A maker of robot tooling sells from a catalogue to packing lines and small integrators. Its customers want a vacuum suction plate gripper for a collaborative arm. It picks up single cartons, or several small ones at once, so part of the face often hangs over nothing. Carton tops are dusty, porous and seldom level. Only compressed air and control signals reach the end of the arm.

People work beside the tool. It must keep its hold if the electrical supply fails, and release cartons on command. The operator must be able to read the vacuum on the tool, without power, and to add a vacuum switch later. Worn parts that touch the cartons must be replaceable one at a time. It is a middle-priced product: buyers compare prices, but a dropped load costs them more.

| Subject | Target or limit |
|---|---|
| Footprint | within a 400 × 300 mm carton |
| Payload, whole face covered | 13 kg, lifted at 5 m/s², safety factor 2 |
| Payload, half the face covered | half of that, same conditions |
| Height differences in the load | 10 mm |
| Own mass | at most 3.3 kg |
| Height, load to robot adapter | at most 130 mm |
| Height overall | at most 180 mm |
| Air supply | 5 bar, 10 mm hose, at most 320 l/min of free air |
| Control | two 24 V PNP outputs, five-pin A-coded M12 plug, at most 3 W |
| Robot adapter | existing, four M5 screws on 25 × 49 mm |
| Vacuum switch | G1/4 port |
| Noise | at most 80 dB(A) at 1 m |
| Volume | 500 a year |

**Design reasoning**

**What a half-covered face asks for**

Lifting 13 kg at 5 m/s² with a factor of two takes 13 × (9.81 + 5) × 2 = 385 N. Porous board leaks, so I count on only −0.25 bar. The harder case is a carton under half the face: half the force, with the other half of the face open to the room.

A few large cups would be the simplest face. Twelve cups in three rows of four fit the footprint, but a carton edge along the face can cut a row and lose 4 of 12, a third of the grip. I use 45 cups with 41 mm lips instead, in six staggered rows of 8 and 7, 50 mm apart along a row and with rows 44 mm apart. Such an edge now costs 8 cups at most, or 18%. If the left or right half is covered, 21 whole cups carry 192 N, or 9.2 N each. Inside the lip's sealing land, 39.4 mm across, −0.25 bar gives 0.025 × π/4 × 39.4² = 30 N. That leaves a factor of three for peeling and rough board.

The open cups must not drain the vacuum. Each stem holds an acetal restrictor with a 0.8 mm bore. At −0.25 bar air reaches √(2 × 25,000/1.2) = 204 m/s, so one bore passes about 4.6 l/min with a flow coefficient of 0.75. The 24 open or cut cups leak about 110 l/min. The neck's 5 mm bore alone would pass 39 times as much. Spring-loaded check valves would leak less, but 45 small moving parts in cardboard dust would stick. A 34 mm filter in each cup's lowest fold keeps the dust off the bore.

The cups are silicone bellows. With every cone pressed flat to 2 mm, the filter rises 13.5 mm and the lip more, which covers the 10 mm. The stem plugs into a 12 mm hole and a 13.4 mm bead locks behind the floor, so a worn cup comes out alone.

**A plate that is also the manifold**

The plate is 398 × 280 × 30.5 mm. Solid PA12 would weigh 3.4 kg, over the limit by itself. It is therefore hollow, with 4 mm skins and five 3 mm ribs that form one runner per row. A 44 mm cross channel joins the runners under the inlet. Moulding would need two halves and a long airtight joint. Printing in nylon powder at 500 a year gives the closed runners in one piece and needs no tool. It asks for a way out for the powder, so 14 mm windows link the runners near both ends.

Bending is small. The twelve cups outside the screws at one end pull about 110 N at a mean lever of 42 mm; over the two skins that is 0.2 MPa. The air's pressure on the skin over the cross channel governs: at full vacuum, taken as a strip resting on both edges, it bends with 0.75 × 0.1 × 44² / 4² = 9 MPa, about a fifth of what printed PA12 bears.

**Making vacuum from a 10 mm hose**

A blower would need its own thick hose, so ejectors on the tool make the vacuum. One large ejector with the same air use would need a 2.25 mm throat. Scaled from my 110 mm cartridge it would be 191 mm long, and with the 50 mm valve block it would outgrow the 218.5 mm housing. Three cartridges side by side, 20 mm apart, fit.

Each has a turned brass nozzle with a 1.3 mm throat. At 6 bar absolute that passes 0.2 × 1.33 × 6 × 60 = 96 l/min in theory and about 90 in practice, so 270 for three. A moulded acetal mixing nozzle and diffuser add a second stage for fast evacuation. NBR flaps close that stage as the vacuum deepens.

The jets strike foam baffles, turn back, rise over foam pads and leave through nine slots high in the end wall. No jet points at a slot.

**Valves that fail towards holding**

In a directly driven suction valve, supply pressure would hold the 6.8 mm seat shut with 0.5 × 36 = 18 N. The return spring would have to be stronger than that and the coil stronger still, too much within 3 W. Two bought 1 W pilots move brass spools instead. Each spool has an 18 mm piston and an 11 mm guide. At 5 bar the piston gives 127 N; less 48 N on the guide and 25 N of spring, 54 N is left against an estimated 25 N of O-ring friction. The suction valve rests open and the blow-off valve rests shut, so a loss of current leaves the load held.

The same spool and poppet serve both valves. On the blow-off side, the gap between the 5.2 mm neck and the 5.8 mm seat limits the flow to about 280 l/min. The valve block is milled from 6061 aluminium, because its bores and galleries cross and must seal.

**Housing and load path**

The body is moulded in PA6-GF30 with 2.8 mm walls and 0.5° of draft. Two cross walls enclose the vacuum chamber and carry the cartridge seats. PC-ABS covers close the ends, each with a tongue and two M3 screws. Moulds are a lot of tooling for 500 a year, but milling this many pockets, ribs and ports into each body would take long every time.

A 3 mm aluminium tray joins module and plate. The body's and plate's brass inserts have heads that the tray bears on, so screw preload stays in metal and plastic creep can't loosen it. The heads in the body also set the 3 mm base gasket to a gap of 2.3 mm, a squeeze of 23%.

In a straight lift, the worst load on the robot's screws is the half load, 192 N rounded up to 200 N, at 100 mm off centre: 200 × 100 / 25 / 2 + 50 = 450 N on one M5. Round a moulded-in insert 7 mm across and 12 mm long that is 1.7 MPa of shear. The gripper's own weight adds about 5%.

**Putting it together**

The plate gets its inserts after the powder is blown out. The valve block is built complete, slid into the body and screwed from above. The cartridges go in from the silencer end; ribs cut to a funnel catch each nose up to 3.5 mm off its axis. One retainer holds all three. The gauge goes in before the air fitting, since it turns through the fitting's place. Then come gasket, tray, circuit board and covers, and six M5 screws fix the module to the plate. The cups, each made up with its restrictor and filter, plug in last. Inside, three leads run from the M12 plug to the board and two to each coil; no hose runs between module and cups. For service, each cover comes off with two screws, and once the retainer is off, a hook draws out a cartridge by a window in its end.

**Check against the brief**

One need is missed: the load drops if the air fails. The air receiver that I ask for below, with its valve, switch and sheath, is not yet in the model that follows, and this holds up its release.

- Footprint: met, 398 × 280 mm within 400 × 300 mm. The print's ±0.3% is 1.2 mm in length, so a plate comes out 399.2 mm long at most; drawn at 400 mm, it could be 1.2 mm too long.
- 13 kg, and half of it on half the face: to be tested. The lip area is enough, but whether the ejectors hold −0.25 bar against 110 l/min of leakage plus porous board is to be tested, as is the body's roof under the adapter.
- Height differences: met, 13.5 mm at the filter for the 10 mm asked.
- Mass: met, 2.9 kg of the 3.3 kg allowed.
- Heights: met, 115.5 mm to the adapter (limit 130) and 160.8 mm over the gauge (limit 180).
- Air: 270 l/min for suction and 280 for blow-off by calculation, to be tested. The controller must stop suction before it blows off, or the two add up to 550.
- Control: met, 2 × 24 V × 45 mA = 2.2 W, below 3 W, through the M12 plug.
- Adapter threads: met, four M5 inserts on 25 × 49 mm.
- Vacuum switch: met for thread and room. The G1/4 port is a brass insert, pressed hot into the top of the suction plate behind the module and shut by a plug. It lies 88 − 53 = 35 mm from the tray's edge, and a 17 mm hexagon, which is 19.6 mm across its corners, needs 9.8 mm. In the module's roof, between two of the adapter's screws and 29 mm off centre, the M5 heads would leave just 2 × (√(12.5² + 4.5²) − 4.25) = 18.1 mm round the port, too little to turn it. The port's seal in printed nylon is to be tested, and so is the insert's hold when a switch is tightened: its hole is only 0.06 mm narrower than the insert, and the print's ±0.3%, 0.05 mm there, is seldom held below ±0.3 mm on small sizes. The hole can thus come out wider than the insert, so it must be printed narrower and reamed to the insert maker's size before release. The dial gauge reads the vacuum without power.
- Noise: to be tested.
- Price: not costed.

Weak spots, all of them still open:

- If the air fails, the load drops, because the first ejector stage is always open. An air receiver with a check valve and a pressure switch must go at the robot's foot, and a sheath over the hose, so that the ejectors run on while the arm sets the load down. The receiver's volume has to be worked out from 270 l/min, that time and the lowest pressure at which the ejectors still hold the load, which is to be tested, and it adds to the price.
- Blow-off air also escapes through the ejectors to the silencer. Their three 6.5 mm throats offer 100 mm² against 23 mm² in the restrictors, so only about a fifth reaches the cups. Release on command is therefore not shown: its time has to be worked out from that fifth and the volume of plate and cups, then tested. If it is too long, the ejectors' exhaust needs a valve that shuts during blow-off.
- The suction valve's seal overlaps its seat by only 0.35 mm a side. The tolerances of seal, spool and seat have to be added up; if they can use up the overlap, the seal must be wider.
- The gauge begins 24.5 mm from the adapter's centre, so a wider adapter has to pass above it. I still have to ask the buyer for the existing adapter's outline.

design.py (build123d, millimetres) builds the pieces and their assembly, and ends with product, the parts list, where each made piece names the folder of its shop programs. Its other words: bodies: what moves as one, the first standing still; joins: how the copies of a body hold; joints: a tree, each at 0 in the pose drawn; holds_by: the pair that keeps a setting, or hand, or load; stops: copies that meet at the end of a range; springs: their two ends; cables: drawn only; order: each copy with the way it comes from, and how far; show: about six seconds of the product at work; stands: false if it is held, hung or bolted down; mounted: what a wall, door or bench holds; part_of: the larger machine; limbs: a latch, tab or flap that bends as part of its piece; yearly: how many are made in a year; spec: the ratings, loads, sizes and flows of such a product; drives: what moves each axis; tools: tool points with their payload. Part 1 of 2:

FILE: design.py
"""Vacuum area gripper, 398 x 280, with 45 bellows cups and a three-ejector vacuum module."""

import math

from build123d import *


# Suction plate
PLATE_L, PLATE_W, PLATE_T = 398, 280, 30.5  # the print may add 1.2 to the length
PLATE_CORNER, PLATE_CROWN, PLATE_EDGE = 10, 9.5, 1.5
RECESS, RECESS_PLAY, RECESS_LEAD = 2.5, 0.4, 0.4  # the tray is let into the plate, which locates the module
PLATE_FLOOR, PLATE_SKIN, PLATE_RIB = 4, 4, 3  # hollow, one runner for each row of cups
CROSS_CHANNEL, INLET_D, COLUMN_D = 44, 40, 16
RIB_WINDOW_X, RIB_WINDOW_D = 184, 14  # they link the runners at both ends, so that air blown through sweeps the powder out
INLET_RING, INLET_CORD, INLET_GROOVE_W, INLET_GROOVE_DEPTH = 48, 3, 4, 2.4
RING_POSTS, RING_POST_D = [(sx * 13, sy * 22) for sx in (-1, 1) for sy in (-1, 1)], 6  # they carry the skin under the O-ring
INLET_PAD, SEAT_CHAMFER, PLATE_INSERT_DEPTH, TIP_ROOM = 2, 0.6, 13, (5, 1.5)
BIG_INSERT, BIG_INSERT_D, BIG_INSERT_GRIP, BIG_BOSS_D = (0, 88), 15.5, 0.06, 22
BIG_INSERT_L, BIG_PASSAGE_D, BIG_LEDGE, VACUUM_PLUG_L = 14, 10, 2, 7  # a G1/4 port beside the module, for a vacuum switch; shut by a headless plug
PRINT_TILT = 45  # the plate is drawn as it lies in the printer's chamber
PITCH, ROW_GAP, ROWS, LONG_ROW = 50, 44, 6, 8
ROW_Y = [(row - (ROWS - 1) / 2) * ROW_GAP for row in range(ROWS)]
CUPS = [((k - (LONG_ROW - row % 2 - 1) / 2) * PITCH, y) for row, y in enumerate(ROW_Y) for k in range(LONG_ROW - row % 2)]

# Suction point
CUP_H, LIP_D, THROAT_D = 43, 41, 18  # lip to plate; it is 47 up to the seat of the bead
FOLD_1, FOLD_2, FOLD_APEX, FOLD_WALL = 12.5, 26, 21.4, 3.3
LIP_RIBS, LIP_RIB_R, LIP_RIB, LIP_LAND = 12, 14, (3.4, 1.3, 1.2), 0.8
CREST_R, CREASE_R = 1.4, 0.6
NECK_Z, NECK_D, NECK_BORE, NECK_FLOOR = 33, 19, 5, 1
FOLD_CLOSED = 2  # height of one cone of the bellows, pressed flat
SEAT_D, STEM_D, BEAD_D, BEAD_LAND, BEAD_H, BEAD_ANGLE = 12, 12.5, 13.4, 0.5, 5, 15  # plug-in stem, wetted for fitting
FILTER_D, FILTER_BORE, FILTER_T, MESH_D, MESH_T = 34, 28, 2, 31, 0.5
CUP_STROKE = NECK_Z - 3 * FOLD_CLOSED - FILTER_T / 2 - FOLD_1  # at the filter; the lip goes 19
RESTRICTOR_D, RESTRICTOR_L, RESTRICTOR_BAND, ORIFICE_D = 7.3, 15.5, 1.5, 0.8
RESTRICTOR_GRIP, KEEPER = 0.4, 0.5  # the stem's interference, and its lip over the restrictor

# Tray; from here on, heights count from its upper face
TRAY_L, TRAY_W, TRAY_T, TRAY_R = 203, 106, 3, 6.5
TRAY_ENDS, TRAY_END_W = (-106, 104.5), 72  # tongues under the covers
FLANGE_Y, FLANGE_HOLE_D = 46.5, 5.5
FLANGE_SINK, TRAY_SINK = (7, 11), (5, 9.2)  # hole and countersink for M5 from above, M4 from below
FLANGE_SCREWS = [(x, s * FLANGE_Y) for x in (-95, 0, 95) for s in (-1, 1)]
FLANGE_HOLES = [(x, s * FLANGE_Y) for x in (-50, 50) for s in (-1, 1)]
BODY_SCREWS = [(x, s * 34) for x in (-54, -33, 27) for s in (-1, 1)]
TRAY_SEAT = CUP_H + PLATE_T - RECESS
TRAY_TOP = TRAY_SEAT + TRAY_T

# Housing
MODULE_W, BODY_H, COVER_H, EDGE_R = 80.5, 41.3, 41.2, 4.5
LEAN = math.tan(math.radians(2))
DRAFT = 0.5
TAPER = math.tan(math.radians(DRAFT))
BODY_X0, BODY_X1 = -73, 39
BODY_WALL, COVER_WALL = 2.8, 2.2
CEILING = BODY_H - BODY_WALL
BASE_GASKET_T, BASE_GAP = 3, 2.3  # the body stands on the heads of its six inserts, which set the gasket's squeeze at 23%
RIM_W, RIM_GAP, GASKET_PLAY = 0.9, 0.2, 0.2  # two rims hide the gasket and stay clear of the tray
SCREW_BOSS_D, SCREW_PAD_W, MOUNT_BOSS_D, BLOCK_BOSS_D, RETAINER_BOSS_D = 11.6, 8, 12, 7.2, 6.4
ROOF_RIB_T, ROOF_RIB_H, BOSS_FLOOR, CHAMBER_WINDOW = 1.6, 14, 2, 52
NOZZLE_WALL, EXHAUST_WALL = (-34.3, -31), (29.2, 33)  # the vacuum chamber lies between them
MOUNTS = [(sx * 12.5, sy * 24.5) for sx in (-1, 1) for sy in (-1, 1)]  # M5 for the robot's adapter
MOUNT_INSERT_D, MOUNT_INSERT_L, MOUNT_DEPTH = 7, 12, 10.5  # knurled, blind and moulded in
BLOW_SPIGOT_L, SPIGOT_TRACK = 3.5, 13
# Self-tapping inserts: inner thread, outer thread, its pitch, pilot hole, whole length, and the head as diameter and height.
# The tray bears on the heads, so that no preload passes through plastic
PLATE_INSERT, BODY_INSERT = (5, 8, 1, 7.2, 11, (11, 1)), (4, 6, 0.7, 5.5, 9, (7.5, 0.8))
PAD_Z = BODY_INSERT[5][1]
MOUNT_LAND_D, LAND_H = 9, 0.2  # the adapter rests on the inserts and their lands
G14, G14_PITCH, G18, G18_PITCH = 13.16, 1.337, 9.73, 0.907  # ISO 228 pipe threads G1/4 and G1/8
VALVE_Y, PORT_X = 13, -44.5
AIR_PORT, GAUGE_PORT, TEST_PORT = (-59.5, VALVE_Y), (PORT_X, -VALVE_Y), (PORT_X, 20)
GAUGE_OPENING_D = 14.5
BLOCK_SCREWS = [(-68, s * 31.5) for s in (-1, 1)]
BLOCK_SCREW_SEAT = BODY_H - 3
PLUG_COVER_L, PLUG_COVER_R, PLUG_COVER_FALL, PLUG_COVER_TONGUE = 38, 7, 1.3, 4
SILENCER_L, SILENCER_R, SILENCER_TONGUE = 68.5, 6, 5.4
TONGUE_PLAY, TONGUE_T, TONGUE_FOOT = 0.3, 1.4, 1.8
POST_X, POST_Y, POST_BORE = 100, 31, 5.7
POST_D, POST_FLOOR, POST_TIES = 8.6, 2.5, (1.4, 5)  # a rib ties each post to the end wall
POSTS = [(sx * POST_X, sy * POST_Y) for sx in (-1, 1) for sy in (-1, 1)]
M12_AT, M12_SEAT, M12_UNDER, M12_LAND_D = (-87, 29), 41.6, 37.9, 16.4
M12_FLANGE_D, M12_FLANGE_T, M12_ROOM_D = 15.5, 2, 16
LED_Y, LED_HEIGHTS, LED_WINDOW_D = 8, (16, 23.5), 1.6
VENTS, VENT_PITCH, VENT_W, VENT_H, VENT_Z = 9, 5.8, 3.4, 13, 28.5  # exhaust slots high in the far end, above the jets
# The jets strike the baffles, turn back between the diffusers, rise ahead of the pads and leave by a duct under the roof
PADS, BAFFLES, PAD_T, PAD_X, TUNNEL_W, TUNNEL_H, DUCT_Z = 3, 2, 8, 55.2, 58, 22.5, 30.5
PAD_STOP_T, PAD_STOP_Y = 1.2, 33  # two ribs keep the pads off the turning room

# Ejector cartridges, lengths along the jet
EJECTOR_Z, EJECTOR_Y = 13, (-20, 0, 20)
CORD, GLAND, GROOVE_W = 1.5, 1.2, 2  # static O-rings are squeezed 20%
NOSE_PLAY, MIXER_PLAY = 0.3, 0.2  # in moulded bores
NOSE_D, SLEEVE_D, SLEEVE_BORE, EXHAUST_SEAT, COLLAR_D = 8, 15.8, 12, 16.2, 18.4
JET_D, MIXER_THROAT, DIFFUSER_THROAT = 1.3, 3.2, 6.5
NOZZLE_X, NOSE_L, NOSE_LEAD, NOSE_RINGS, NOZZLE_FLANGE, NOZZLE_TIP = -27, 12.8, 0.8, (-10.6, -6.2), 2, 12
NOSE_SEAT_LEAD, NOSE_SEAT_ANGLE = 1.1, 20  # the seat's lead-in, which both O-rings of a nose pass (ISO 3601-2)
FUNNEL_X, FUNNEL_MOUTH, FUNNEL_RIB_T, FUNNEL_RIBS = NOZZLE_X - 0.5, 13.2, 1.8, (-5.6, 0, 5.6)  # a funnel cut in three ribs catches a nose that is 3.5 off its axis
FLANGE_D, TIP_R = 15, (2.8, 1.7)
JET_INLET_D, JET_MOUTH_D, JET_THROAT_L, JET_ENTRY_ANGLE, JET_EXIT_ANGLE = 4, 1.8, 1, 60, 10  # Laval bore, for Mach 2.1
JET_THROAT_END = NOZZLE_TIP - (JET_MOUTH_D - JET_D) / 2 / math.tan(math.radians(JET_EXIT_ANGLE / 2))
JET_INLET_END = JET_THROAT_END - JET_THROAT_L - (JET_INLET_D - JET_D) / 2 / math.tan(math.radians(JET_ENTRY_ANGLE / 2))
SPIGOT_L, SPIGOT_D = 5, 12.06  # the drive nozzle's spigot is knurled
SNAP_L, SNAP_BORE, SNAP_CATCH, SNAP_AT, SNAP_W, SNAP_WINDOW = 4, 13, 0.45, -1.6, 3, (-0.55, 2.6, 5)  # two barbs lock the mixer in the diffuser's skirt
MIXER_X, MIXER_SHOULDER, MIXER_L = NOZZLE_X + NOZZLE_FLANGE, 29.5, 43.5
MIXER_RING, MIXER_FLANGE = MIXER_SHOULDER + 2.9, MIXER_SHOULDER - SNAP_L
DIFFUSER_X, DIFFUSER_ROOM, DIFFUSER_RING, DIFFUSER_COLLAR, DIFFUSER_L = MIXER_X + MIXER_SHOULDER, 18, 26.7, 36.7, 66
FLAP_T, FLAP_RING, FLAP_L, FLAP_W, FLAP_LIFT = 0.8, 2.5, 11.5, 7, 12
RETAINER_X, RETAINER_W, RETAINER_H = DIFFUSER_X + DIFFUSER_COLLAR, 64, 25
KEY_W, KEY_R = 3, 9.1  # a key behind the collar clocks the cartridge in the retainer
RETAINER_SCREWS, RETAINER_PILOT_D, RETAINER_PILOT_L = [(sy * 10, sz * 8) for sy in (-1, 1) for sz in (-1, 1)], 2.55, 10.7
MIXER_WINDOW, DIFFUSER_WINDOW = (9, 6, 6), (12.3, 5.5, 4.4)  # place, length and width
PULL_WINDOW = (DIFFUSER_L - 5, 3.5, 4)  # a hook draws the cartridge out by it
MIXER_ROOM, MIXER_WAIST, MIXER_WAIST_R, MIXER_RIB_T = 13, 15.2, 3.8, 1.6
MIXER_BORE = [(SLEEVE_BORE / 2 + 0.4, 0), (SLEEVE_BORE / 2, 0.4), (SLEEVE_BORE / 2, SPIGOT_L), (SLEEVE_BORE / 2 - 0.15, MIXER_ROOM), (3, MIXER_ROOM),
              (MIXER_THROAT / 2 + 0.08, 16), (MIXER_THROAT / 2, 22), (2.4, MIXER_L)]
DIFFUSER_BORE = [(SNAP_BORE / 2 + 0.4, -SNAP_L), (SNAP_BORE / 2, 0.9 - SNAP_L), (SNAP_BORE / 2, 0.8), (SLEEVE_BORE / 2, 1.5),
                 (SLEEVE_BORE / 2, SPIGOT_L), (SLEEVE_BORE / 2 - 0.12, DIFFUSER_ROOM),
                 (4.6, DIFFUSER_ROOM), (DIFFUSER_THROAT / 2 + 0.05, 21), (DIFFUSER_THROAT / 2, 25), (6.3, DIFFUSER_L)]

# Valves: two like spools, each with a poppet that shuts on a flat seat
BLOCK_X0, BLOCK_X1, BLOCK_W, BLOCK_Z0, BLOCK_STEP, BLOCK_STEP_X = -85, -35, 55, 1.5, 35.5, -68.5
EAR_X0, EAR_X1, EAR_W, EAR_FILLET = BODY_X0, -65, 68, 5.5
BLOW_Z = 24
VALVES = [(VALVE_Y, EJECTOR_Z), (-VALVE_Y, BLOW_Z)]  # suction, blow-off
VALVE_MID = (EJECTOR_Z + BLOW_Z) / 2
PISTON_D, GUIDE_D, SUCTION_STROKE, BLOW_STROKE = 18, 11, 1.5, 2
PLAY, SLIDING_GLAND = 0.06, 1.3  # two greased O-rings slide, squeezed 13%; a spool breaks away at 25 N at most, and at 15 N without air
PISTON_BACK, PISTON_FRONT, GUIDE_END, NECK_END, SPOOL_RINGS = 1, 5, 20.5, 31.5, (3, 18.3)
SPOOL_BOSS_D, SPOOL_COLLAR_D, SPOOL_NECK_D, SPOOL_LEAD = 6, 13.6, 5.2, 0.3
SPANNER_HOLES, SPANNER_HOLE = [(s * 5.5, 0) for s in (-1, 1)], (2, 2)  # a pin spanner holds the spool while its poppet is screwed on
POPPET_D, POPPET_H, POPPET_POCKET_D, POPPET_POCKET_H, POPPET_PLAY = 10, 2.8, 8.4, 1.6, 0.1  # its rim meets the seat when the seal is squeezed 20%
SEAL_D, SEAL_BORE, SEAL_T = 7.5, 4, 2  # the seal is clamped at its bore, and has room to spread in its pocket
WASHER_D, WASHER_T = 6, 0.6  # the poppet screw's captive washer keeps the suction seal in its pocket
SPOOL_L = NECK_END + POPPET_H
SPRING_OD, SPRING_WIRE, SPRING_COILS, SPRING_FREE, SPRING_L = 17.2, 1.3, 3, 21, 11  # 21 N at rest and 25 N at the longer stroke: 430 to 510 MPa
SPOOL_STOP = PISTON_FRONT + SPRING_L - BLOW_STROKE
SPOOL_X = [BLOCK_X0, BLOCK_X0 + 0.5]  # the suction spool rests on the cap, the blow-off spool on its seat
SPRING_SEATS = [x + PISTON_FRONT + SPRING_L for x in SPOOL_X]
SUCTION_SEAT_X, BLOW_SEAT_X = SPOOL_X[0] + SPOOL_L + SUCTION_STROKE, SPOOL_X[1] + NECK_END
GUIDE_FLOORS = [SUCTION_SEAT_X, BLOW_SEAT_X - 2]
SUPPLY_X, VENT_X, SUCTION_END_X = -58.5, -71, -43.5
SUCTION_SEAT_D, BLOW_SEAT_D = 6.8, 5.8  # the gap round the neck throttles blow-off to 280 l/min, and keeps the supply's pressure on the guide
GALLERY_D, SOCKET_DEPTH, FEED_Y = 5, 5.5, (-18.3, 0, 18.3)
MOUTH_LEAD, STEP_LEAD = 0.5, 0.3  # chamfers that the O-rings pass
OUTLET_D, OUTLET_RING_D, OUTLET_RING_DEPTH = 10.8, 12.8, 2.2
CAP_W, CAP_H, CAP_T, CAP_R, CAP_HOLE_D = 50, BLOCK_STEP - BLOCK_Z0, 6, 2, 3.4
CAP_GLAND = 1.15  # the cap lies on the block, over four O-rings in counterbores, squeezed 23%
BLOCK_CAP_SCREWS = [(s * y, s * 13.5) for s in (-1, 1) for y in (0, 21.5)]
PILLARS, PILLAR_L, PILLAR_STUD, PILLAR_TAP = [(s * 12, s * 13.5) for s in (-1, 1)], 12, 5, 7
PILOT_X = BLOCK_X0 - CAP_T
PILOT_PORTS, PILOT_SCREWS, PILOT_GRIP, PILOT_H, PILOT_END = (-2.5, 5), (-6.5, 9), 7, 11, -21.5
PILOT_SIDES = [(1, EJECTOR_Z - VALVE_MID), (-1, BLOW_Z - VALVE_MID)]
PILOT_FEEDS, PILOT_FEED_D = [(side * PILOT_PORTS[0], VALVE_MID + z) for side, z in PILOT_SIDES], 3

# Holes of the valve block: drill, its depth, thread, its depth
AIR_HOLE, PORT_HOLE, BLOCK_SCREW_HOLE, CAP_SCREW_HOLE = (11.8, 12.8, G14, 10.5), (8.8, 10, G18, 8.4), (2.05, 8, 2.5, 6.5), (2.5, 9, 3, 7.5)
SUPPLY_GALLERY, JET_GALLERY = (GALLERY_D, BLOCK_W / 2 + VALVE_Y, 6, 7.5), (GALLERY_D, BLOCK_W / 2 + TEST_PORT[1] + 1, 6, 7.5)
GALLERIES = {(SUPPLY_X, EJECTOR_Z): SUPPLY_GALLERY, (SUPPLY_X, BLOW_Z): SUPPLY_GALLERY, (PORT_X, EJECTOR_Z): JET_GALLERY}
DROP_D, FEED_D, VENT_D = 6, 4, 2.5
POPPET_SCREW_HOLE = (2.05, 9, 2.5, 7.5)  # in the spool

# The cap is drawn with its pilots' face up, so its own x is the product's -y
CAP_PORTS = [(-side * y, z) for side, z in PILOT_SIDES for y in PILOT_PORTS]
CAP_PILOT_SCREWS = [(-side * y, z) for side, z in PILOT_SIDES for y in PILOT_SCREWS]
CAP_PILLARS = [(-y, z) for y, z in PILLARS]
CAP_SCREWS = [(-y, z) for y, z in BLOCK_CAP_SCREWS]
CAP_PORT_D, PILOT_SCREW_HOLE = 1.5, (1.6, 4.4, 2, 3.7)

# Board; its own x is the product's -y, its own y the height above VALVE_MID
BOARD_W, BOARD_H, BOARD_T = 50, 34, 1.6
BOARD_X = PILOT_X - PILLAR_L
PIN_PITCH, PIN_HOLE = 1.5, 0.73  # JST ZH, side entry
SOCKET_H, SOCKET_BACK, SOCKET_FLOOR, SOCKET_MOUTH, PLUG_END = 3.7, -1.3, 1.4, 4.7, 6.4  # from the row of pins toward the leads
SOCKET_X = 16.2  # the plugs point to the sides, where fingers reach them once the cover is off
INPUT_SOCKET = (-SOCKET_X, -9.5, 90)
COIL_SOCKETS = [(SOCKET_X, 3, -90), (-SOCKET_X, -3, 90)]
LOOP_X, LOOP_LOW, LOOP_HIGH, LOOP_STEP = M12_AT[0], 16, 24, 6  # the input leads' slack lies in an S beside the valve block

# Bought fittings
M12_TOP, M12_THREAD, M12_REAR, M12_PLUG_DEPTH, M12_NUT_H = 18.3, 14.8, -6.5, 9, 3
FITTING_H, FITTING_THREAD, PORT_THREAD = 22.3, 11, 9.5

# Gauge, from the seat of its stem
GAUGE_D, GAUGE_Z, GAUGE_BACK, GAUGE_DEPTH, GAUGE_RIM, GAUGE_WALL = 40, 25.5, 7.5, 23, 20.5, 1.2
GAUGE_SQUARE, GAUGE_STEM_H, DIAL_DEPTH, DIAL_T = 12, 8, 18, 0.6
DIAL_SWEEP, DIAL_ZERO, DIAL_TICKS = 270, -45, 20

UP = (Align.CENTER, Align.CENTER, Align.MIN)
DOWN = (Align.CENTER, Align.CENTER, Align.MAX)
ONWARD = (Align.CENTER, Align.MIN, Align.CENTER)
CUT = Mode.SUBTRACT


def contour(*points):
    """Half section in XZ through (radius, z) or (radius, z, corner radius)."""
    with BuildSketch() as half:
        with BuildLine():
            Polyline([p[:2] for p in points], close=True)
        make_face()
        for r, z, corner in (p for p in points if len(p) == 3):
            fillet(half.vertices().sort_by_distance((r, z, 0))[0], corner)
    return Plane.XZ * half.sketch


def groove(d, bore, z, gland=GLAND):
    """Contour points of an O-ring groove about z, in a shaft of diameter d that seals in bore."""
    root = bore / 2 - gland
    return [(d / 2, z - GROOVE_W / 2), (root, z - GROOVE_W / 2), (root, z + GROOVE_W / 2), (d / 2, z + GROOVE_W / 2)]


def arch(x, inset=0.0, foot=0.0, height=BODY_H):
    """The housing's cross-section at x, inset from its skin."""
    half, top = MODULE_W / 2 - inset, height - inset
    with BuildSketch() as section:
        Polygon((-half + foot * LEAN, foot), (half - foot * LEAN, foot), (half - top * LEAN, top), (-half + top * LEAN, top), align=None)
        fillet(section.vertices().group_by(Axis.Y)[-1], max(EDGE_R - inset, 1))
    return Plane.YZ.offset(x) * section.sketch


def along_x(x, y=0, z=0, way=1):
    """A place whose own z runs along the product's x."""
    return Pos(x, y, z) * Rot(0, 90 * way, 0)


def pins(socket, count):
    """The pin places of a board socket (x, y, angle)."""
    x, y, angle = socket
    steps = [(k - (count - 1) / 2) * PIN_PITCH for k in range(count)]
    return [(x + s * math.cos(math.radians(angle)), y + s * math.sin(math.radians(angle))) for s in steps]


def insert_hole(insert, depth):
    """A drafted pilot hole along -z from the face under an insert's head, and room for the screw's tip beyond it."""
    d, _, _, pilot, length, (_, head_h) = insert
    seat, lean = length - head_h + 1, (length - head_h) / 2 * TAPER
    with BuildPart() as hole:
        Cone(pilot / 2 - lean, pilot / 2 + lean, seat, align=DOWN)
        Cone(d / 2 + 0.35 - depth * TAPER, d / 2 + 0.35, depth, align=DOWN)
    return hole.part


def make_suction_plate():
    seat, (head_d, head_h) = PLATE_T - RECESS, PLATE_INSERT[5]
    with BuildPart() as plate:
        with BuildSketch():
            RectangleRounded(PLATE_L, PLATE_W, PLATE_CORNER)
        extrude(amount=PLATE_T)
        fillet(plate.edges().group_by(Axis.Z)[-1], PLATE_CROWN)
        fillet(plate.edges().group_by(Axis.Z)[0], PLATE_EDGE)
        extrude(Pos(0, 0, seat) * tray_outline(RECESS_PLAY), amount=RECESS, mode=CUT)
        chamfer(plate.faces().sort_by(Axis.Z)[-1].inner_wires()[0].edges(), RECESS_LEAD)
        with BuildPart(mode=CUT) as room:
            with BuildSketch(Plane.XY.offset(PLATE_FLOOR)):
                RectangleRounded(PLATE_L - 2 * PLATE_SKIN, PLATE_W - 2 * PLATE_SKIN, PLATE_CORNER - PLATE_SKIN)
            extrude(amount=PLATE_T - PLATE_FLOOR - PLATE_SKIN)
            fillet(room.edges().group_by(Axis.Z)[-1], PLATE_CROWN - PLATE_SKIN)
            extrude(Pos(0, 0, seat - PLATE_SKIN) * tray_outline(PLATE_SKIN), amount=RECESS, mode=CUT)
            # Ribs part the runners and carry the skins, columns take the inserts
            with BuildSketch():
                with Locations([(0, y + ROW_GAP / 2) for y in ROW_Y[:-1]]):
                    Rectangle(PLATE_L, PLATE_RIB)
                Rectangle(CROSS_CHANNEL, PLATE_W, mode=CUT)
                Circle(INLET_RING / 2 + INLET_CORD, mode=CUT)
                with Locations(FLANGE_SCREWS):
                    Circle(COLUMN_D / 2)
                with Locations(RING_POSTS):
                    Circle(RING_POST_D / 2)
            extrude(amount=PLATE_T, mode=CUT)
            with Locations([(s * RIB_WINDOW_X, 0, PLATE_T / 2) for s in (-1, 1)]):
                Cylinder(RIB_WINDOW_D / 2, 2 * ROW_Y[-1], rotation=(90, 0, 0))
        with Locations(CUPS):
            Cylinder(SEAT_D / 2, PLATE_FLOOR, align=UP, mode=CUT)
            Cone(SEAT_D / 2 + SEAT_CHAMFER, SEAT_D / 2, SEAT_CHAMFER, align=UP, mode=CUT)
        with Locations((0, 0, seat)):
            Cylinder(INLET_D / 2, PLATE_SKIN, align=DOWN, mode=CUT)
        # A pad under the skin backs the O-ring's groove
        inner, outer, under = INLET_D / 2, INLET_RING / 2 + INLET_GROOVE_W + INLET_PAD, seat - PLATE_SKIN - INLET_PAD
        revolve(contour((inner, under), (outer, under), (outer + INLET_PAD, under + INLET_PAD), (inner, under + INLET_PAD)))
        inner, floor = INLET_RING / 2 - 0.5, seat - INLET_GROOVE_DEPTH
        revolve(contour((inner, floor), (inner + INLET_GROOVE_W, floor), (inner + INLET_GROOVE_W, seat), (inner, seat)), mode=CUT)
        with Locations([(x, y, seat) for x, y in FLANGE_SCREWS]):
            CounterBoreHole(PLATE_INSERT[3] / 2, head_d / 2 + 0.3, head_h, PLATE_INSERT_DEPTH)
        with Locations([(x, y, seat) for x, y in POSTS]):
            Cylinder(TIP_ROOM[0] / 2, TIP_ROOM[1], align=DOWN, mode=CUT)  # room for the tips of the cover screws
        # A boss under the skin takes the insert for a vacuum switch
        with Locations((*BIG_INSERT, PLATE_T - BIG_INSERT_L - BIG_LEDGE)):
            Cylinder(BIG_BOSS_D / 2, BIG_INSERT_L, align=UP)
        with Locations((*BIG_INSERT, PLATE_T)):
            CounterBoreHole(BIG_PASSAGE_D / 2, (BIG_INSERT_D - BIG_INSERT_GRIP) / 2, BIG_INSERT_L, BIG_INSERT_L + BIG_LEDGE)
    with BuildPart() as slanted:
        add(plate.part, rotation=(0, PRINT_TILT, 0))
    return slanted.part


def make_suction_cup():
    lip, throat, bore = LIP_D / 2, THROAT_D / 2 - 0.6, (RESTRICTOR_D - RESTRICTOR_GRIP) / 2
    waist_1, waist_2, seat = FOLD_1 / 2 + 0.3, (FOLD_1 + FOLD_2) / 2, CUP_H + PLATE_FLOOR
    tip, lid = BEAD_D / 2 - (BEAD_H - BEAD_LAND) * math.tan(math.radians(BEAD_ANGLE)), NECK_Z + RESTRICTOR_L
    with BuildPart() as cup:
        revolve(contour(
            (lip - LIP_LAND, 0), (lip, 0), (lip, 0.5),
            (throat + FOLD_WALL, waist_1, 0.8), (FOLD_APEX, FOLD_1, CREST_R), (throat + FOLD_WALL, waist_2, 0.8), (FOLD_APEX, FOLD_2, CREST_R),
            (NECK_D / 2, NECK_Z + 2, 2), (NECK_D / 2, CUP_H, 0.8), (STEM_D / 2, CUP_H), (STEM_D / 2, seat),
            (BEAD_D / 2, seat), (BEAD_D / 2, seat + BEAD_LAND), (tip, seat + BEAD_H), (bore + 0.4, seat + BEAD_H),
            (bore - KEEPER, lid + KEEPER), (bore - KEEPER, lid), (bore, lid), (bore, NECK_Z), (NECK_BORE / 2, NECK_Z),
            (NECK_BORE / 2, NECK_Z - NECK_FLOOR), (NECK_D / 2 - 1.5, NECK_Z - KEEPER), (FOLD_APEX - FOLD_WALL, FOLD_2, CREASE_R), (throat, waist_2, CREST_R),
            (FOLD_APEX - FOLD_WALL, FOLD_1, CREASE_R), (throat, waist_1, CREST_R)))
        # Ribs under the lip keep a way for the air and stop the load sliding.
        slope = math.atan2(waist_1, lip - LIP_LAND - throat)
        with PolarLocations(0, LIP_RIBS), Locations(Pos(LIP_RIB_R, 0, (lip - LIP_LAND - LIP_RIB_R) * math.tan(slope)) * Rot(0, math.degrees(slope), 0)):
            Box(*LIP_RIB)
    return cup.part


def make_filter_rim():
    r, bore, h = FILTER_D / 2, FILTER_BORE / 2, FILTER_T / 2
    with BuildPart() as rim:
        revolve(contour((bore, 0), (bore + 0.1, -h), (r - 0.1, -h), (r, 0), (r - 0.1, h), (bore + 0.1, h)))
        Cylinder(MESH_D / 2, MESH_T, mode=CUT)
    return rim.part


def make_filter_mesh():
    with BuildPart() as mesh:
        Cylinder(MESH_D / 2, MESH_T, align=UP)
    return mesh.part


def make_restrictor():
    r, web = RESTRICTOR_D / 2, RESTRICTOR_L / 2
    with BuildPart() as restrictor:
        revolve(contour(
            (2.3, 0), (r, 0), (r, RESTRICTOR_BAND), (r - 0.15, RESTRICTOR_L - 1), (r - 0.6, RESTRICTOR_L), (2.2, RESTRICTOR_L),
            (2.05, web + 1.2), (ORIFICE_D / 2, web + 0.5), (ORIFICE_D / 2, web - 0.5), (2.15, web - 1.2)))
    return restrictor.part


def tray_outline(grow=0.0):
    with BuildSketch() as outline:
        RectangleRounded(TRAY_L + 2 * grow, TRAY_W + 2 * grow, TRAY_R + grow)
        with Locations((sum(TRAY_ENDS) / 2, 0)):
            RectangleRounded(TRAY_ENDS[1] - TRAY_ENDS[0] + 2 * grow, TRAY_END_W + 2 * grow, 2 + grow)
    return outline.sketch


def make_tray():
    with BuildPart() as tray:
        extrude(tray_outline(), amount=-TRAY_T)
        Hole(INLET_D / 2)
        with Locations(FLANGE_HOLES):
            Hole(FLANGE_HOLE_D / 2)
        with Locations(POSTS):
            Hole(3 / 2)  # M3
        with Locations(FLANGE_SCREWS):
            CounterSinkHole(FLANGE_SINK[0] / 2, FLANGE_SINK[1] / 2, counter_sink_angle=90)
        with Locations([Pos(x, y, -TRAY_T) * Rot(180, 0, 0) for x, y in BODY_SCREWS]):
            CounterSinkHole(TRAY_SINK[0] / 2, TRAY_SINK[1] / 2, counter_sink_angle=90)
    return tray.part


def base_gasket_outline():
    """A frame round the vacuum chamber; its corners are notched, so that the screws stay outside the seal."""
    x0, x1, notch = NOZZLE_WALL[0] - 0.4, EXHAUST_WALL[1], SCREW_PAD_W + 2 * GASKET_PLAY
    with BuildSketch() as outline:
        with Locations(((x0 + x1) / 2, 0)):
            Rectangle(x1 - x0, MODULE_W - 2 * RIM_W - 2 * GASKET_PLAY)
        RectangleRounded(CHAMBER_WINDOW, BLOCK_W, 6, mode=CUT)
        with Locations([(x + math.copysign(5, x), y + math.copysign(5, y)) for x, y in BODY_SCREWS if x > x0]):
            RectangleRounded(notch + 10, notch + 10, notch / 2, mode=CUT)
    return outline.sketch


def make_base_gasket():
    with BuildPart() as gasket:
        extrude(base_gasket_outline(), amount=BASE_GASKET_T)
    return gasket.part


def cartridge_seats():
    """The bores that take the cartridges in both cross walls, with their funnels and lead-ins."""
    front, back, nose, mouth, seat = NOZZLE_WALL[0] - 1, EXHAUST_WALL[1], NOSE_D / 2, FUNNEL_MOUTH / 2, EXHAUST_SEAT / 2
    entry = nose + NOSE_SEAT_LEAD * math.tan(math.radians(NOSE_SEAT_ANGLE))
    with BuildPart() as bore:
        revolve(contour((0, front), (nose, front), (nose, NOZZLE_WALL[1] - NOSE_SEAT_LEAD), (entry, NOZZLE_WALL[1]), (mouth, FUNNEL_X), (mouth, back - 5),
                        (seat, back - 5), (seat, back - 0.8), (seat + 0.5, back), (0, back)))
    return [along_x(0, y, EJECTOR_Z) * bore.part for y in EJECTOR_Y]


def spigot_bore():
    with BuildPart() as bore:
        with Locations(along_x(NOZZLE_WALL[0], *VALVES[1], way=-1)):
            Cone(3.3, 3.5, 10)
    return bore.part


def screw_seats(width):
    """Round about each of the body's screws, and run out into the side wall."""
    with BuildSketch() as seats:
        with Locations([(x, y + math.copysign(width / 2, y)) for x, y in BODY_SCREWS]):
            SlotCenterToCenter(width, width, rotation=90)
    return seats.sketch


def make_body():
    length, lean, land = BODY_X1 - BODY_X0, BODY_H * TAPER, BODY_H + LAND_H
    with BuildPart() as body:
        # Cross walls, screw bosses, funnel ribs and roof ribs, trimmed to lie inside the skin
        with BuildSketch(Plane.XZ):
            Polygon((NOZZLE_WALL[0], 0), (NOZZLE_WALL[1], 0), (NOZZLE_WALL[1] + lean, BODY_H), (NOZZLE_WALL[0] - lean, BODY_H), align=None)
            Polygon((EXHAUST_WALL[0], 0), (EXHAUST_WALL[1], 0), (EXHAUST_WALL[1], BODY_H), (EXHAUST_WALL[0] - lean, BODY_H), align=None)
        extrude(amount=MODULE_W / 2, both=True)
        with BuildSketch():
            add(screw_seats(SCREW_BOSS_D))
            with Locations([(FUNNEL_X, y + rib) for y in EJECTOR_Y for rib in FUNNEL_RIBS]):
                Rectangle(FUNNEL_X - NOZZLE_WALL[1] + 1, FUNNEL_RIB_T, align=(Align.MAX, Align.CENTER))
        extrude(amount=BODY_H, taper=-DRAFT)
        with BuildSketch(Plane.XY.offset(CEILING - ROOF_RIB_H)):
            with Locations([(x, 0) for x in sorted({x for x, _ in MOUNTS})]):
                Rectangle(ROOF_RIB_T, MODULE_W)
        extrude(amount=ROOF_RIB_H + 1, taper=-DRAFT)
        extrude(arch(BODY_X0, 1, BASE_GAP), amount=EXHAUST_WALL[1] - BODY_X0, mode=Mode.INTERSECT)
        extrude(arch(BODY_X0, 0, RIM_GAP) - arch(BODY_X0, BODY_WALL, -1), amount=length)
        Box(TRAY_L, MODULE_W - 2 * RIM_W, BASE_GAP, align=UP, mode=CUT)
        loft([arch(EXHAUST_WALL[1], BODY_WALL - 0.05), arch(BODY_X1, BODY_WALL - 0.2)], mode=CUT)
        # Pads bring the inserts' heads down to the tray
        with BuildSketch(Plane.XY.offset(PAD_Z)):
            add(screw_seats(SCREW_PAD_W))
            Rectangle(TRAY_L, MODULE_W - RIM_W, mode=Mode.INTERSECT)
        extrude(amount=BASE_GAP - PAD_Z)
        # Lands on the roof
        with Locations([(x, y, land) for x, y in MOUNTS]):
            Cylinder(MOUNT_LAND_D / 2, 1, align=DOWN)
        # Bosses under the roof
        with Locations([(x, y, land - MOUNT_INSERT_L - BOSS_FLOOR) for x, y in MOUNTS]):
            Cone(MOUNT_BOSS_D / 2, MOUNT_BOSS_D / 2 + 0.2, MOUNT_INSERT_L + 0.5, align=UP)
        with Locations([(x, y, BLOCK_STEP) for x, y in BLOCK_SCREWS]):
            Cone(BLOCK_BOSS_D / 2, BLOCK_BOSS_D / 2 + 0.1, CEILING + 1 - BLOCK_STEP, align=UP)
        # Holes from above
        with Locations([(x, y, land) for x, y in MOUNTS]):
            Cylinder(MOUNT_INSERT_D / 2, MOUNT_INSERT_L, align=DOWN, mode=CUT)
        with Locations([(x, y, BODY_H) for x, y in BLOCK_SCREWS]):
            CounterBoreHole(1.45, 2.45, BODY_H - BLOCK_SCREW_SEAT, BODY_H - BLOCK_STEP)
        for port, opening in ((AIR_PORT, G14 + 0.5), (GAUGE_PORT, GAUGE_OPENING_D), (TEST_PORT, G18 + 0.5)):
            with Locations((*port, BODY_H)):
                Cylinder(opening / 2, BODY_WALL, align=DOWN, mode=CUT)
        # Insert seats from below, cored up to the roof
        with Locations([Pos(x, y, PAD_Z) * Rot(180, 0, 0) for x, y in BODY_SCREWS]):
            add(insert_hole(BODY_INSERT, CEILING - PAD_Z - 2), mode=CUT)
        # Cartridge seats, retainer bosses and the blow-off spigot
        with Locations([along_x(EXHAUST_WALL[1], y, EJECTOR_Z + z) for y, z in RETAINER_SCREWS]):
            Cone(RETAINER_BOSS_D / 2 + 0.15, RETAINER_BOSS_D / 2, RETAINER_X - EXHAUST_WALL[1], align=UP)
        with Locations([along_x(RETAINER_X, y, EJECTOR_Z + z) for y, z in RETAINER_SCREWS]):
            Cone(RETAINER_PILOT_D / 2 - 0.1, RETAINER_PILOT_D / 2, RETAINER_PILOT_L, align=DOWN, mode=CUT)
        add(cartridge_seats(), mode=CUT)
        with Locations(along_x(NOZZLE_WALL[0], *VALVES[1], way=-1)):
            Cylinder(OUTLET_RING_D / 2 - GLAND, BLOW_SPIGOT_L, align=UP)
            with Locations((0, 0, BLOW_SPIGOT_L)):
                Cone(OUTLET_RING_D / 2 - GLAND, OUTLET_RING_D / 2 - GLAND - 0.5, 1.2, align=UP)
        add(spigot_bore(), mode=CUT)
        with BuildSketch(Plane.XZ.offset(VALVE_Y)):
            Polygon((BODY_X0, CEILING - 1), (NOZZLE_WALL[0] - lean, CEILING - 1), (NOZZLE_WALL[0] - lean, CEILING + 0.05), (BODY_X0, CEILING + 0.45), align=None)
        extrude(amount=SPIGOT_TRACK / 2, both=True, mode=CUT)  # draft for the slide that forms the spigot
    return body.part


def hood(seam, length, end_r, fall, inset, foot=0.0):
    """A cover's form from the seam to its end wall, inset from its skin; length is signed."""
    way, half, top = math.copysign(1, length), MODULE_W / 2 - inset, COVER_H - inset
    end = seam + length - way * inset
    with BuildPart() as form:
        with BuildSketch(Plane.XZ) as side:
            corner = (end - way * (top - fall) * LEAN, top - fall)
            with BuildLine():
                Polyline((seam, foot), (end - way * foot * LEAN, foot), corner, (seam, top), close=True)
            make_face()
            fillet(side.vertices().sort_by_distance((*corner, 0))[0], end_r - inset)
        extrude(amount=MODULE_W, both=True)
        with BuildSketch(Plane.YZ):
            Polygon((-half - 5 * LEAN, -5), (half + 5 * LEAN, -5), (half - 50 * LEAN, 50), (-half + 50 * LEAN, 50), align=None)
        extrude(amount=TRAY_L, both=True, mode=Mode.INTERSECT)
        flanks = [e for e in form.edges() if abs(e.center().Y) > half / 2 and e.center().Z > 1 and abs(e.center().X - seam) > 1]
        fillet(flanks, EDGE_R - inset)
    return form.part


def cover(seam, length, end_r, fall, tongue, tie):
    """A cover's shell with the tongue that slides under the body's skin, and its two screw posts."""
    way, outer, inner = math.copysign(1, length), BODY_WALL + TONGUE_PLAY, BODY_WALL + TONGUE_PLAY + TONGUE_T
    section = lambda u, inset, foot=0.0: arch(seam + way * u, inset, foot, COVER_H)
    with BuildPart() as shell:
        with BuildSketch():
            with Locations([(way * POST_X, s * POST_Y) for s in (-1, 1)]):
                Circle(POST_D / 2)
                with Locations((way * 6, 0)):
                    Rectangle(12, tie)
        extrude(amount=COVER_H, taper=-DRAFT)
        add(hood(seam, length, end_r, fall, 1), mode=Mode.INTERSECT)
        add(hood(seam, length, end_r, fall, 0) - hood(seam, length, end_r, fall, COVER_WALL, -1))
        with BuildPart():
            loft([section(-tongue, outer + 0.15, TONGUE_FOOT), section(0, outer, TONGUE_FOOT)])
            loft([section(0, 1), section(4, 1)])
            loft([section(-tongue, inner - 0.1, -1), section(0.8, inner, -1), section(4, COVER_WALL - 0.3, -1)], ruled=True, mode=CUT)
        with Locations([(way * POST_X, s * POST_Y, POST_FLOOR) for s in (-1, 1)]):
            Cone(POST_BORE / 2, POST_BORE / 2 + COVER_H * TAPER, COVER_H, align=UP, mode=CUT)
            Cylinder(3.4 / 2, POST_FLOOR, align=DOWN, mode=CUT)
    return shell.part


def lamp_windows():
    """They also let the pilots' air out."""
    with BuildPart() as holes:
        with Locations([along_x(BODY_X0 - PLUG_COVER_L, LED_Y, z) for z in LED_HEIGHTS]):
            Cylinder(LED_WINDOW_D / 2, 4, align=UP)
    return holes.part


def make_plug_cover():
    with BuildPart() as part:
        add(cover(BODY_X0, -PLUG_COVER_L, PLUG_COVER_R, PLUG_COVER_FALL, PLUG_COVER_TONGUE, POST_TIES[0]))
        with Locations((*M12_AT, M12_UNDER)):
            Cone(M12_LAND_D / 2 + 0.1, M12_LAND_D / 2, M12_SEAT - M12_UNDER, align=UP)
            Cylinder(6.1, 5, align=UP, mode=CUT)
            Cone(M12_ROOM_D / 2 + 0.2, M12_ROOM_D / 2, M12_UNDER / 2, align=DOWN, mode=CUT)  # room for the plug's flange
        with Locations([(BODY_X0, y, BLOCK_STEP - 1) for _, y in BLOCK_SCREWS]):
            Box(2 * PLUG_COVER_TONGUE, 12, 8, align=(Align.MIN, Align.CENTER, Align.MIN), mode=CUT)  # clears the block's bosses
        add(lamp_windows(), mode=CUT)
    return part.part


def vent_slots():
    with BuildPart() as slots:
        with BuildSketch(Plane.YZ.offset(BODY_X1 + SILENCER_L)):
            with Locations((0, VENT_Z)), GridLocations(VENT_PITCH, 0, VENTS, 1):
                SlotOverall(VENT_H, VENT_W, rotation=90)
        extrude(amount=-4, taper=2)
    return slots.part


def make_silencer_cover():
    with BuildPart() as part:
        with BuildSketch():
            with Locations([(PAD_X - PAD_STOP_T, s * (PAD_STOP_Y + 5)) for s in (-1, 1)]):
                Rectangle(PAD_STOP_T, 10)
        extrude(amount=COVER_H, taper=-DRAFT)
        add(hood(BODY_X1, SILENCER_L, SILENCER_R, 0, 1), mode=Mode.INTERSECT)
        add(cover(BODY_X1, SILENCER_L, SILENCER_R, 0, SILENCER_TONGUE, POST_TIES[1]))
        add(vent_slots(), mode=CUT)
    return part.part


def baffle_outline():
    with BuildSketch() as outline:
        add(Plane.YZ.to_local_coords(arch(0, COVER_WALL - 0.3, 0, COVER_H)))
        with Locations((0, COVER_H)):
            RectangleRounded(TUNNEL_W, 2 * (COVER_H - DUCT_Z), 4, mode=CUT)
    return outline.sketch


def make_silencer_baffle():
    with BuildPart() as baffle:
        extrude(baffle_outline(), amount=PAD_T)
    return baffle.part


def pad_outline():
    with BuildSketch() as outline:
        add(baffle_outline())
        RectangleRounded(TUNNEL_W, 2 * TUNNEL_H, 6, mode=CUT)
    return outline.sketch


def make_silencer_pad():
    with BuildPart() as pad:
        extrude(pad_outline(), amount=PAD_T)
    return pad.part


def make_drive_nozzle():
    nose, spigot = NOSE_D - NOSE_PLAY, NOZZLE_FLANGE + SPIGOT_L
    with BuildPart() as nozzle:
        revolve(contour(
            (JET_INLET_D / 2, -NOSE_L), (nose / 2 - NOSE_LEAD, -NOSE_L), (nose / 2, NOSE_LEAD - NOSE_L),
            *groove(nose, NOSE_D, NOSE_RINGS[0]), *groove(nose, NOSE_D, NOSE_RINGS[1]),
            (nose / 2, 0), (FLANGE_D / 2, 0), (FLANGE_D / 2, NOZZLE_FLANGE), (SPIGOT_D / 2, NOZZLE_FLANGE), (SPIGOT_D / 2, spigot - 0.5),
            (SPIGOT_D / 2 - 0.5, spigot), (TIP_R[0], spigot), (TIP_R[1], NOZZLE_TIP),
            (JET_MOUTH_D / 2, NOZZLE_TIP), (JET_D / 2, JET_THROAT_END), (JET_D / 2, JET_THROAT_END - JET_THROAT_L), (JET_INLET_D / 2, JET_INLET_END)))
    return nozzle.part


def windows(z, length, width):
    """Two opposite openings in a sleeve, along x."""
    with BuildPart() as openings:
        for way in (-1, 1):
            with BuildSketch(Plane((way * 4.5, 0, z), x_dir=(0, 0, 1), z_dir=(way, 0, 0))):
                RectangleRounded(length, width, 1)
            extrude(amount=4, taper=-2)
    return openings.part


def make_mixing_nozzle():
    r, plug, end, catch = SLEEVE_D / 2, SLEEVE_BORE - MIXER_PLAY, MIXER_SHOULDER + SPIGOT_L, MIXER_SHOULDER + SNAP_AT
    with BuildPart() as mixer:
        barb = SNAP_BORE / 2 + SNAP_CATCH
        revolve(contour((plug / 2 - 0.4, catch), (barb, catch), (barb, catch + 0.4), (plug / 2 - 0.4, catch + 2.5)))
        Box(SLEEVE_D, SNAP_W, MIXER_L, align=UP, mode=Mode.INTERSECT)
        revolve(contour(
            *MIXER_BORE, (3.2, MIXER_L), (3.4, end), (plug / 2 - 0.3, end), (plug / 2, end - 0.4),
            *groove(plug, SLEEVE_BORE, MIXER_RING)[::-1], (plug / 2, catch - 0.1), (MIXER_WAIST_R, catch - 0.3),
            (MIXER_WAIST_R, MIXER_FLANGE + 0.1), (SNAP_BORE / 2, MIXER_FLANGE), (r, MIXER_FLANGE),
            (r, MIXER_FLANGE - 1.7), (MIXER_WAIST_R, MIXER_FLANGE - 1.9), (MIXER_WAIST_R, MIXER_WAIST + 0.2), (r, MIXER_WAIST), (r, 0)))
        with BuildSketch(Plane.XY.offset(MIXER_WAIST - 0.2)):
            with Locations((0, -5.2), (0, 5.2)):
                Rectangle(MIXER_RIB_T, 4.4)  # ribs carry the jet's thrust
        extrude(amount=MIXER_FLANGE - MIXER_WAIST - 0.8)
        add(windows(*MIXER_WINDOW), mode=CUT)
    return mixer.part


def flap_keys():
    """Two ribs in the diffuser's sleeve that keep the flap's tongues over the windows."""
    with BuildPart() as keys:
        with BuildSketch(Plane.XY.offset(SPIGOT_L + FLAP_RING)):
            with Locations((0, -5.7), (0, 5.7)):
                Rectangle(FLAP_W + 0.4, 3)
            Circle(SLEEVE_BORE / 2 + 0.5, mode=Mode.INTERSECT)
        extrude(amount=DIFFUSER_ROOM - SPIGOT_L - FLAP_RING + 1.5, taper=-DRAFT)
    return keys.part


def make_diffuser():
    r, land, collar = SLEEVE_D / 2, SLEEVE_D, DIFFUSER_COLLAR
    with BuildPart() as diffuser:
        revolve(contour(
            *DIFFUSER_BORE, (r - 0.4, DIFFUSER_L), (r, DIFFUSER_L - 1), (r, collar), (COLLAR_D / 2, collar), (COLLAR_D / 2, collar - 1.8),
            (6.2, collar - 2), (6, DIFFUSER_RING + 2.8), (land / 2, DIFFUSER_RING + 2.6), *groove(land, EXHAUST_SEAT, DIFFUSER_RING)[::-1],
            (land / 2, DIFFUSER_RING - 2), (land / 2 - 0.5, DIFFUSER_RING - 2.7), (5.8, DIFFUSER_RING - 2.8),
            (6.2, DIFFUSER_ROOM + 2.2), (r, DIFFUSER_ROOM + 2), (r, 0.5 - SNAP_L), (r - 0.4, -SNAP_L)))
        with Locations((-KEY_R, 0, collar - 0.5)):
            Box(2, KEY_W, TRAY_T + 0.5, align=(Align.MIN, Align.CENTER, Align.MIN))
        add(flap_keys())
        add([windows(*DIFFUSER_WINDOW), windows(*SNAP_WINDOW), windows(*PULL_WINDOW)], mode=CUT)
    return diffuser.part


def make_flap():
    r = SLEEVE_BORE / 2
    with BuildPart() as flap:
        revolve(contour((r - FLAP_T, 0), (r, 0), (r - 0.1, FLAP_L), (r - FLAP_T, FLAP_L)))
        with Locations([(0, s * (FLAP_W / 2 + r), FLAP_RING) for s in (-1, 1)]):
            Box(3 * r, 2 * r, FLAP_L, align=UP, mode=CUT)
    return flap.part


def retainer_outline():
    with BuildSketch() as outline:
        RectangleRounded(RETAINER_W, RETAINER_H, 4)
        with Locations([(y, 0) for y in EJECTOR_Y]):
            Circle(SLEEVE_D / 2 + 0.25, mode=CUT)
            with Locations((0, KEY_R - 1.2)):
                RectangleRounded(KEY_W + 0.4, 3, 0.5, mode=CUT)
        with Locations(RETAINER_SCREWS):
            Circle(3.4 / 2, mode=CUT)
    return outline.sketch


def make_retainer():
    with BuildPart() as retainer:
        extrude(retainer_outline(), amount=TRAY_T)
    return retainer.part


def block_outline():
    half = [(BLOCK_X0, CAP_W / 2), (EAR_X0, CAP_W / 2), (EAR_X0, EAR_W / 2), (EAR_X1, EAR_W / 2), (EAR_X1, BLOCK_W / 2), (BLOCK_X1, BLOCK_W / 2)]
    with BuildSketch() as outline:
        Polygon(*[(x, -y) for x, y in half], *half[::-1], align=None)
        fillet([v for v in outline.vertices() if (round(v.X, 1), round(abs(v.Y), 1)) in (half[1], half[4])], EAR_FILLET)
    return outline.sketch


def drilled(d, depth, thread=0.0, thread_depth=0.0):
    """A hole along -z that ends in a 118 degree point, with its thread at the major diameter."""
    point = d / 2 / math.tan(math.radians(59))
    mouth = [(thread / 2, 0), (thread / 2, -thread_depth), (d / 2, -thread_depth)] if thread else [(d / 2, 0)]
    with BuildPart() as hole:
        revolve(contour((0, 0), *mouth, (d / 2, -depth), (0, -depth - point)))
    return hole.part


def stepped(*steps):
    """A flat-bottomed bore along -z from (diameter, depth, chamfer of its mouth)."""
    points, top = [(0, 0)], 0
    for d, depth, lead in steps:
        points += [(d / 2 + lead, -top)] * bool(lead) + [(d / 2, -top - lead), (d / 2, -depth)]
        top = depth
    with BuildPart() as bore:
        revolve(contour(*points, (0, -top)))
    return bore.part


def vent_depth(valve_z):
    return valve_z - BLOCK_Z0 - PISTON_D / 2 + 1

def make_valve_block():
    with BuildPart() as block:
        extrude(Pos(0, 0, BLOCK_Z0) * block_outline(), amount=BLOCK_STEP - BLOCK_Z0, dir=(0, 0, 1))
        with Locations(((BLOCK_STEP_X + BLOCK_X1) / 2, 0, BLOCK_STEP)):
            Box(BLOCK_X1 - BLOCK_STEP_X, BLOCK_W, CEILING - BLOCK_STEP, align=UP)
        # From above: inlet, gauge and test ports, the inlet and test ports led down to their galleries
        with Locations((*AIR_PORT, CEILING)):
            add(drilled(*AIR_HOLE), mode=CUT)
        with Locations((*GAUGE_PORT, CEILING), (*TEST_PORT, CEILING)):
            add(drilled(*PORT_HOLE), mode=CUT)
        for place, d in (((SUPPLY_X, VALVE_Y), DROP_D), (TEST_PORT, FEED_D)):
            with Locations((*place, CEILING)):
                add(drilled(d, CEILING - EJECTOR_Z), mode=CUT)
        with Locations([(x, y, BLOCK_STEP) for x, y in BLOCK_SCREWS]):
            add(drilled(*BLOCK_SCREW_HOLE), mode=CUT)
        # From the cap's face: valve bores, pilot feeds and screws
        for valve, spring_seat, floor, seat_d, end in zip(VALVES, SPRING_SEATS, GUIDE_FLOORS, (SUCTION_SEAT_D, BLOW_SEAT_D), (SUCTION_END_X, BLOW_SEAT_X)):
            with Locations(along_x(BLOCK_X0, *valve, -1)):
                add(stepped((PISTON_D + 2 * CORD, CAP_GLAND, 0), (PISTON_D, spring_seat - BLOCK_X0, STEP_LEAD),
                            (GUIDE_D, floor - BLOCK_X0, MOUTH_LEAD), (seat_d, end - BLOCK_X0, 0)), mode=CUT)
        with Locations([along_x(BLOCK_X0, y, z, -1) for y, z in PILOT_FEEDS]):
            add([stepped((PILOT_FEED_D + 2 * CORD, CAP_GLAND, 0)), drilled(PILOT_FEED_D, SUPPLY_X - BLOCK_X0)], mode=CUT)
        with Locations([along_x(BLOCK_X0, y, VALVE_MID + z, -1) for y, z in BLOCK_CAP_SCREWS]):
            add(drilled(*CAP_SCREW_HOLE), mode=CUT)
        # From the ejectors' face: sockets, their feeds and the blow-off outlet
        with Locations([along_x(BLOCK_X1, y, EJECTOR_Z) for y in EJECTOR_Y]):
            add(stepped((NOSE_D, SOCKET_DEPTH, MOUTH_LEAD)), mode=CUT)
        with Locations([along_x(BLOCK_X1, y, EJECTOR_Z) for y in FEED_Y]):
            add(drilled(FEED_D, BLOCK_X1 - PORT_X), mode=CUT)
        with Locations(along_x(BLOCK_X1, *VALVES[1])):
            add(stepped((OUTLET_RING_D, OUTLET_RING_DEPTH, STEP_LEAD), (OUTLET_D, BLOCK_X1 - BLOW_SEAT_X, STEP_LEAD)), mode=CUT)
        # From the side: the three galleries; from below: the vents of the spring rooms
        for (x, z), gallery in GALLERIES.items():
            with Locations(Pos(x, -BLOCK_W / 2, z) * Rot(90, 0, 0)):
                add(drilled(*gallery), mode=CUT)
                Cylinder(3, 1, align=UP, mode=CUT)
        for y, z in VALVES:
            with Locations(Pos(VENT_X, y, BLOCK_Z0) * Rot(180, 0, 0)):
                add(drilled(VENT_D, vent_depth(z)), mode=CUT)
    return block.part


def make_spool():
    piston, guide, spigot = PISTON_D - PLAY, GUIDE_D - PLAY, SEAL_BORE / 2
    with BuildPart() as spool:
        revolve(contour(
            (0, 0), (SPOOL_BOSS_D / 2, 0), (SPOOL_BOSS_D / 2, PISTON_BACK), (piston / 2, PISTON_BACK),
            *groove(piston, PISTON_D, SPOOL_RINGS[0], SLIDING_GLAND), (piston / 2, PISTON_FRONT - SPOOL_LEAD), (piston / 2 - SPOOL_LEAD, PISTON_FRONT),
            (SPOOL_COLLAR_D / 2, PISTON_FRONT), (SPOOL_COLLAR_D / 2, SPOOL_STOP), (guide / 2, SPOOL_STOP),
            *groove(guide, GUIDE_D, SPOOL_RINGS[1], SLIDING_GLAND), (guide / 2, GUIDE_END - SPOOL_LEAD), (guide / 2 - SPOOL_LEAD, GUIDE_END),
            (SPOOL_NECK_D / 2, GUIDE_END), (SPOOL_NECK_D / 2, NECK_END), (spigot, NECK_END),
            (spigot, SPOOL_L - SPOOL_LEAD), (spigot - SPOOL_LEAD, SPOOL_L), (0, SPOOL_L)))
        with Locations((0, 0, SPOOL_L)):
            add(drilled(*POPPET_SCREW_HOLE), mode=CUT)
        with Locations([Pos(x, y, PISTON_BACK) * Rot(180, 0, 0) for x, y in SPANNER_HOLES]):
            add(drilled(*SPANNER_HOLE), mode=CUT)
    return spool.part


def make_poppet():
    """A cup that holds the seal; it faces forward on the suction spool and backward on the blow-off spool."""
    with BuildPart() as poppet:
        Cylinder(POPPET_D / 2, POPPET_H, align=UP)
        with Locations((0, 0, POPPET_H)):
            CounterBoreHole((SEAL_BORE + POPPET_PLAY) / 2, POPPET_POCKET_D / 2, POPPET_POCKET_H)
    return poppet.part


def make_valve_spring():
    with BuildPart() as spring:
        Cylinder(SPRING_OD / 2, SPRING_L, align=UP)
        Hole(SPRING_OD / 2 - SPRING_WIRE)
    return spring.part


def make_valve_cap():
    with BuildPart() as cap:
        with BuildSketch():
            RectangleRounded(CAP_W, CAP_H, CAP_R)
        extrude(amount=-CAP_T)
        with Locations(CAP_SCREWS):
            Hole(CAP_HOLE_D / 2)
        with Locations(CAP_PORTS):
            Hole(CAP_PORT_D / 2)
        with Locations(CAP_PILLARS):
            Hole(2.5 / 2)  # M2.5
        with Locations(CAP_PILOT_SCREWS):
            add(drilled(*PILOT_SCREW_HOLE), mode=CUT)
    return cap.part


def make_board():
    with BuildPart() as board:
        with BuildSketch():
            RectangleRounded(BOARD_W, BOARD_H, CAP_R)
            with Locations(CAP_PILLARS):
                Circle(2.7 / 2, mode=CUT)
            with Locations(pins(INPUT_SOCKET, 3) + pins(COIL_SOCKETS[0], 2) + pins(COIL_SOCKETS[1], 2)):
                Circle(PIN_HOLE / 2, mode=CUT)
        extrude(amount=BOARD_T)
    return board.part


# Bought parts


def make_socket_screw(d, length, head, key):
    """ISO 4762."""
    with BuildPart() as screw:
        revolve(contour((0, -length), (0.38 * d, -length), (d / 2, 0.12 * d - length), (d / 2, 0), (head / 2, 0), (head / 2, 0.9 * d), (head / 2 - 0.08 * d, d), (0, d)))
        with BuildSketch(Plane.XY.offset(d)):
            RegularPolygon(key / 2, 6, major_radius=False)
        extrude(amount=-0.55 * d, mode=CUT)
    return screw.part


def make_countersunk_screw(d, length, key):
    """ISO 10642."""
    with BuildPart() as screw:
        revolve(contour((0, -length), (0.4 * d, -length), (d / 2, 0.1 * d - length), (d / 2, -0.62 * d), (1.12 * d, 0), (0, 0)))
        with BuildSketch():
            RegularPolygon(key / 2, 6, major_radius=False)
        extrude(amount=-0.44 * d, mode=CUT)
    return screw.part


def make_pan_screw(d, length, head, high, point):
    """ISO 7045, or with a long point a tapping screw."""
    with BuildPart() as screw:
        revolve(contour((0, -length), (d / 2 - point / 2, -length), (d / 2, point - length), (d / 2, 0), (head / 2, 0), (head / 2, high / 2), (0.3 * head, high), (0, high)))
        with Locations((0, 0, high)):
            Box(0.5 * head, 0.6, 0.55 * high, align=DOWN, mode=CUT)
            Box(0.6, 0.5 * head, 0.55 * high, align=DOWN, mode=CUT)
    return screw.part


def make_poppet_screw():
    """ISO 10644: a pan head screw with its captive washer, which bears on the work."""
    with BuildPart() as screw:
        Cylinder(WASHER_D / 2, WASHER_T, align=UP)
        with Locations((0, 0, WASHER_T)):
            add(make_pan_screw(2.5, 6, 5, 2.1, 0.4))
    return screw.part


def make_gallery_plug():
    """ISO 4026 M6 x 6."""
    with BuildPart() as screw:
        revolve(contour((0, -6), (2.4, -6), (3, -5.4), (3, 0), (0, 0)))
        with BuildSketch():
            RegularPolygon(1.5, 6, major_radius=False)
        extrude(amount=-2.34, mode=CUT)
    return screw.part


def make_insert(d, outer, length, head=(0, 0), depth=None):
    with BuildPart() as insert:
        Cylinder(outer / 2, length, align=DOWN)
        if head[0]:
            Cylinder(head[0] / 2, head[1], align=DOWN)
        Hole(d / 2, depth)
    return insert.part


def make_poppet_seal():
    with BuildPart() as seal:
        Cylinder(SEAL_D / 2, SEAL_T, align=UP)
        Hole(SEAL_BORE / 2)
    return seal.part
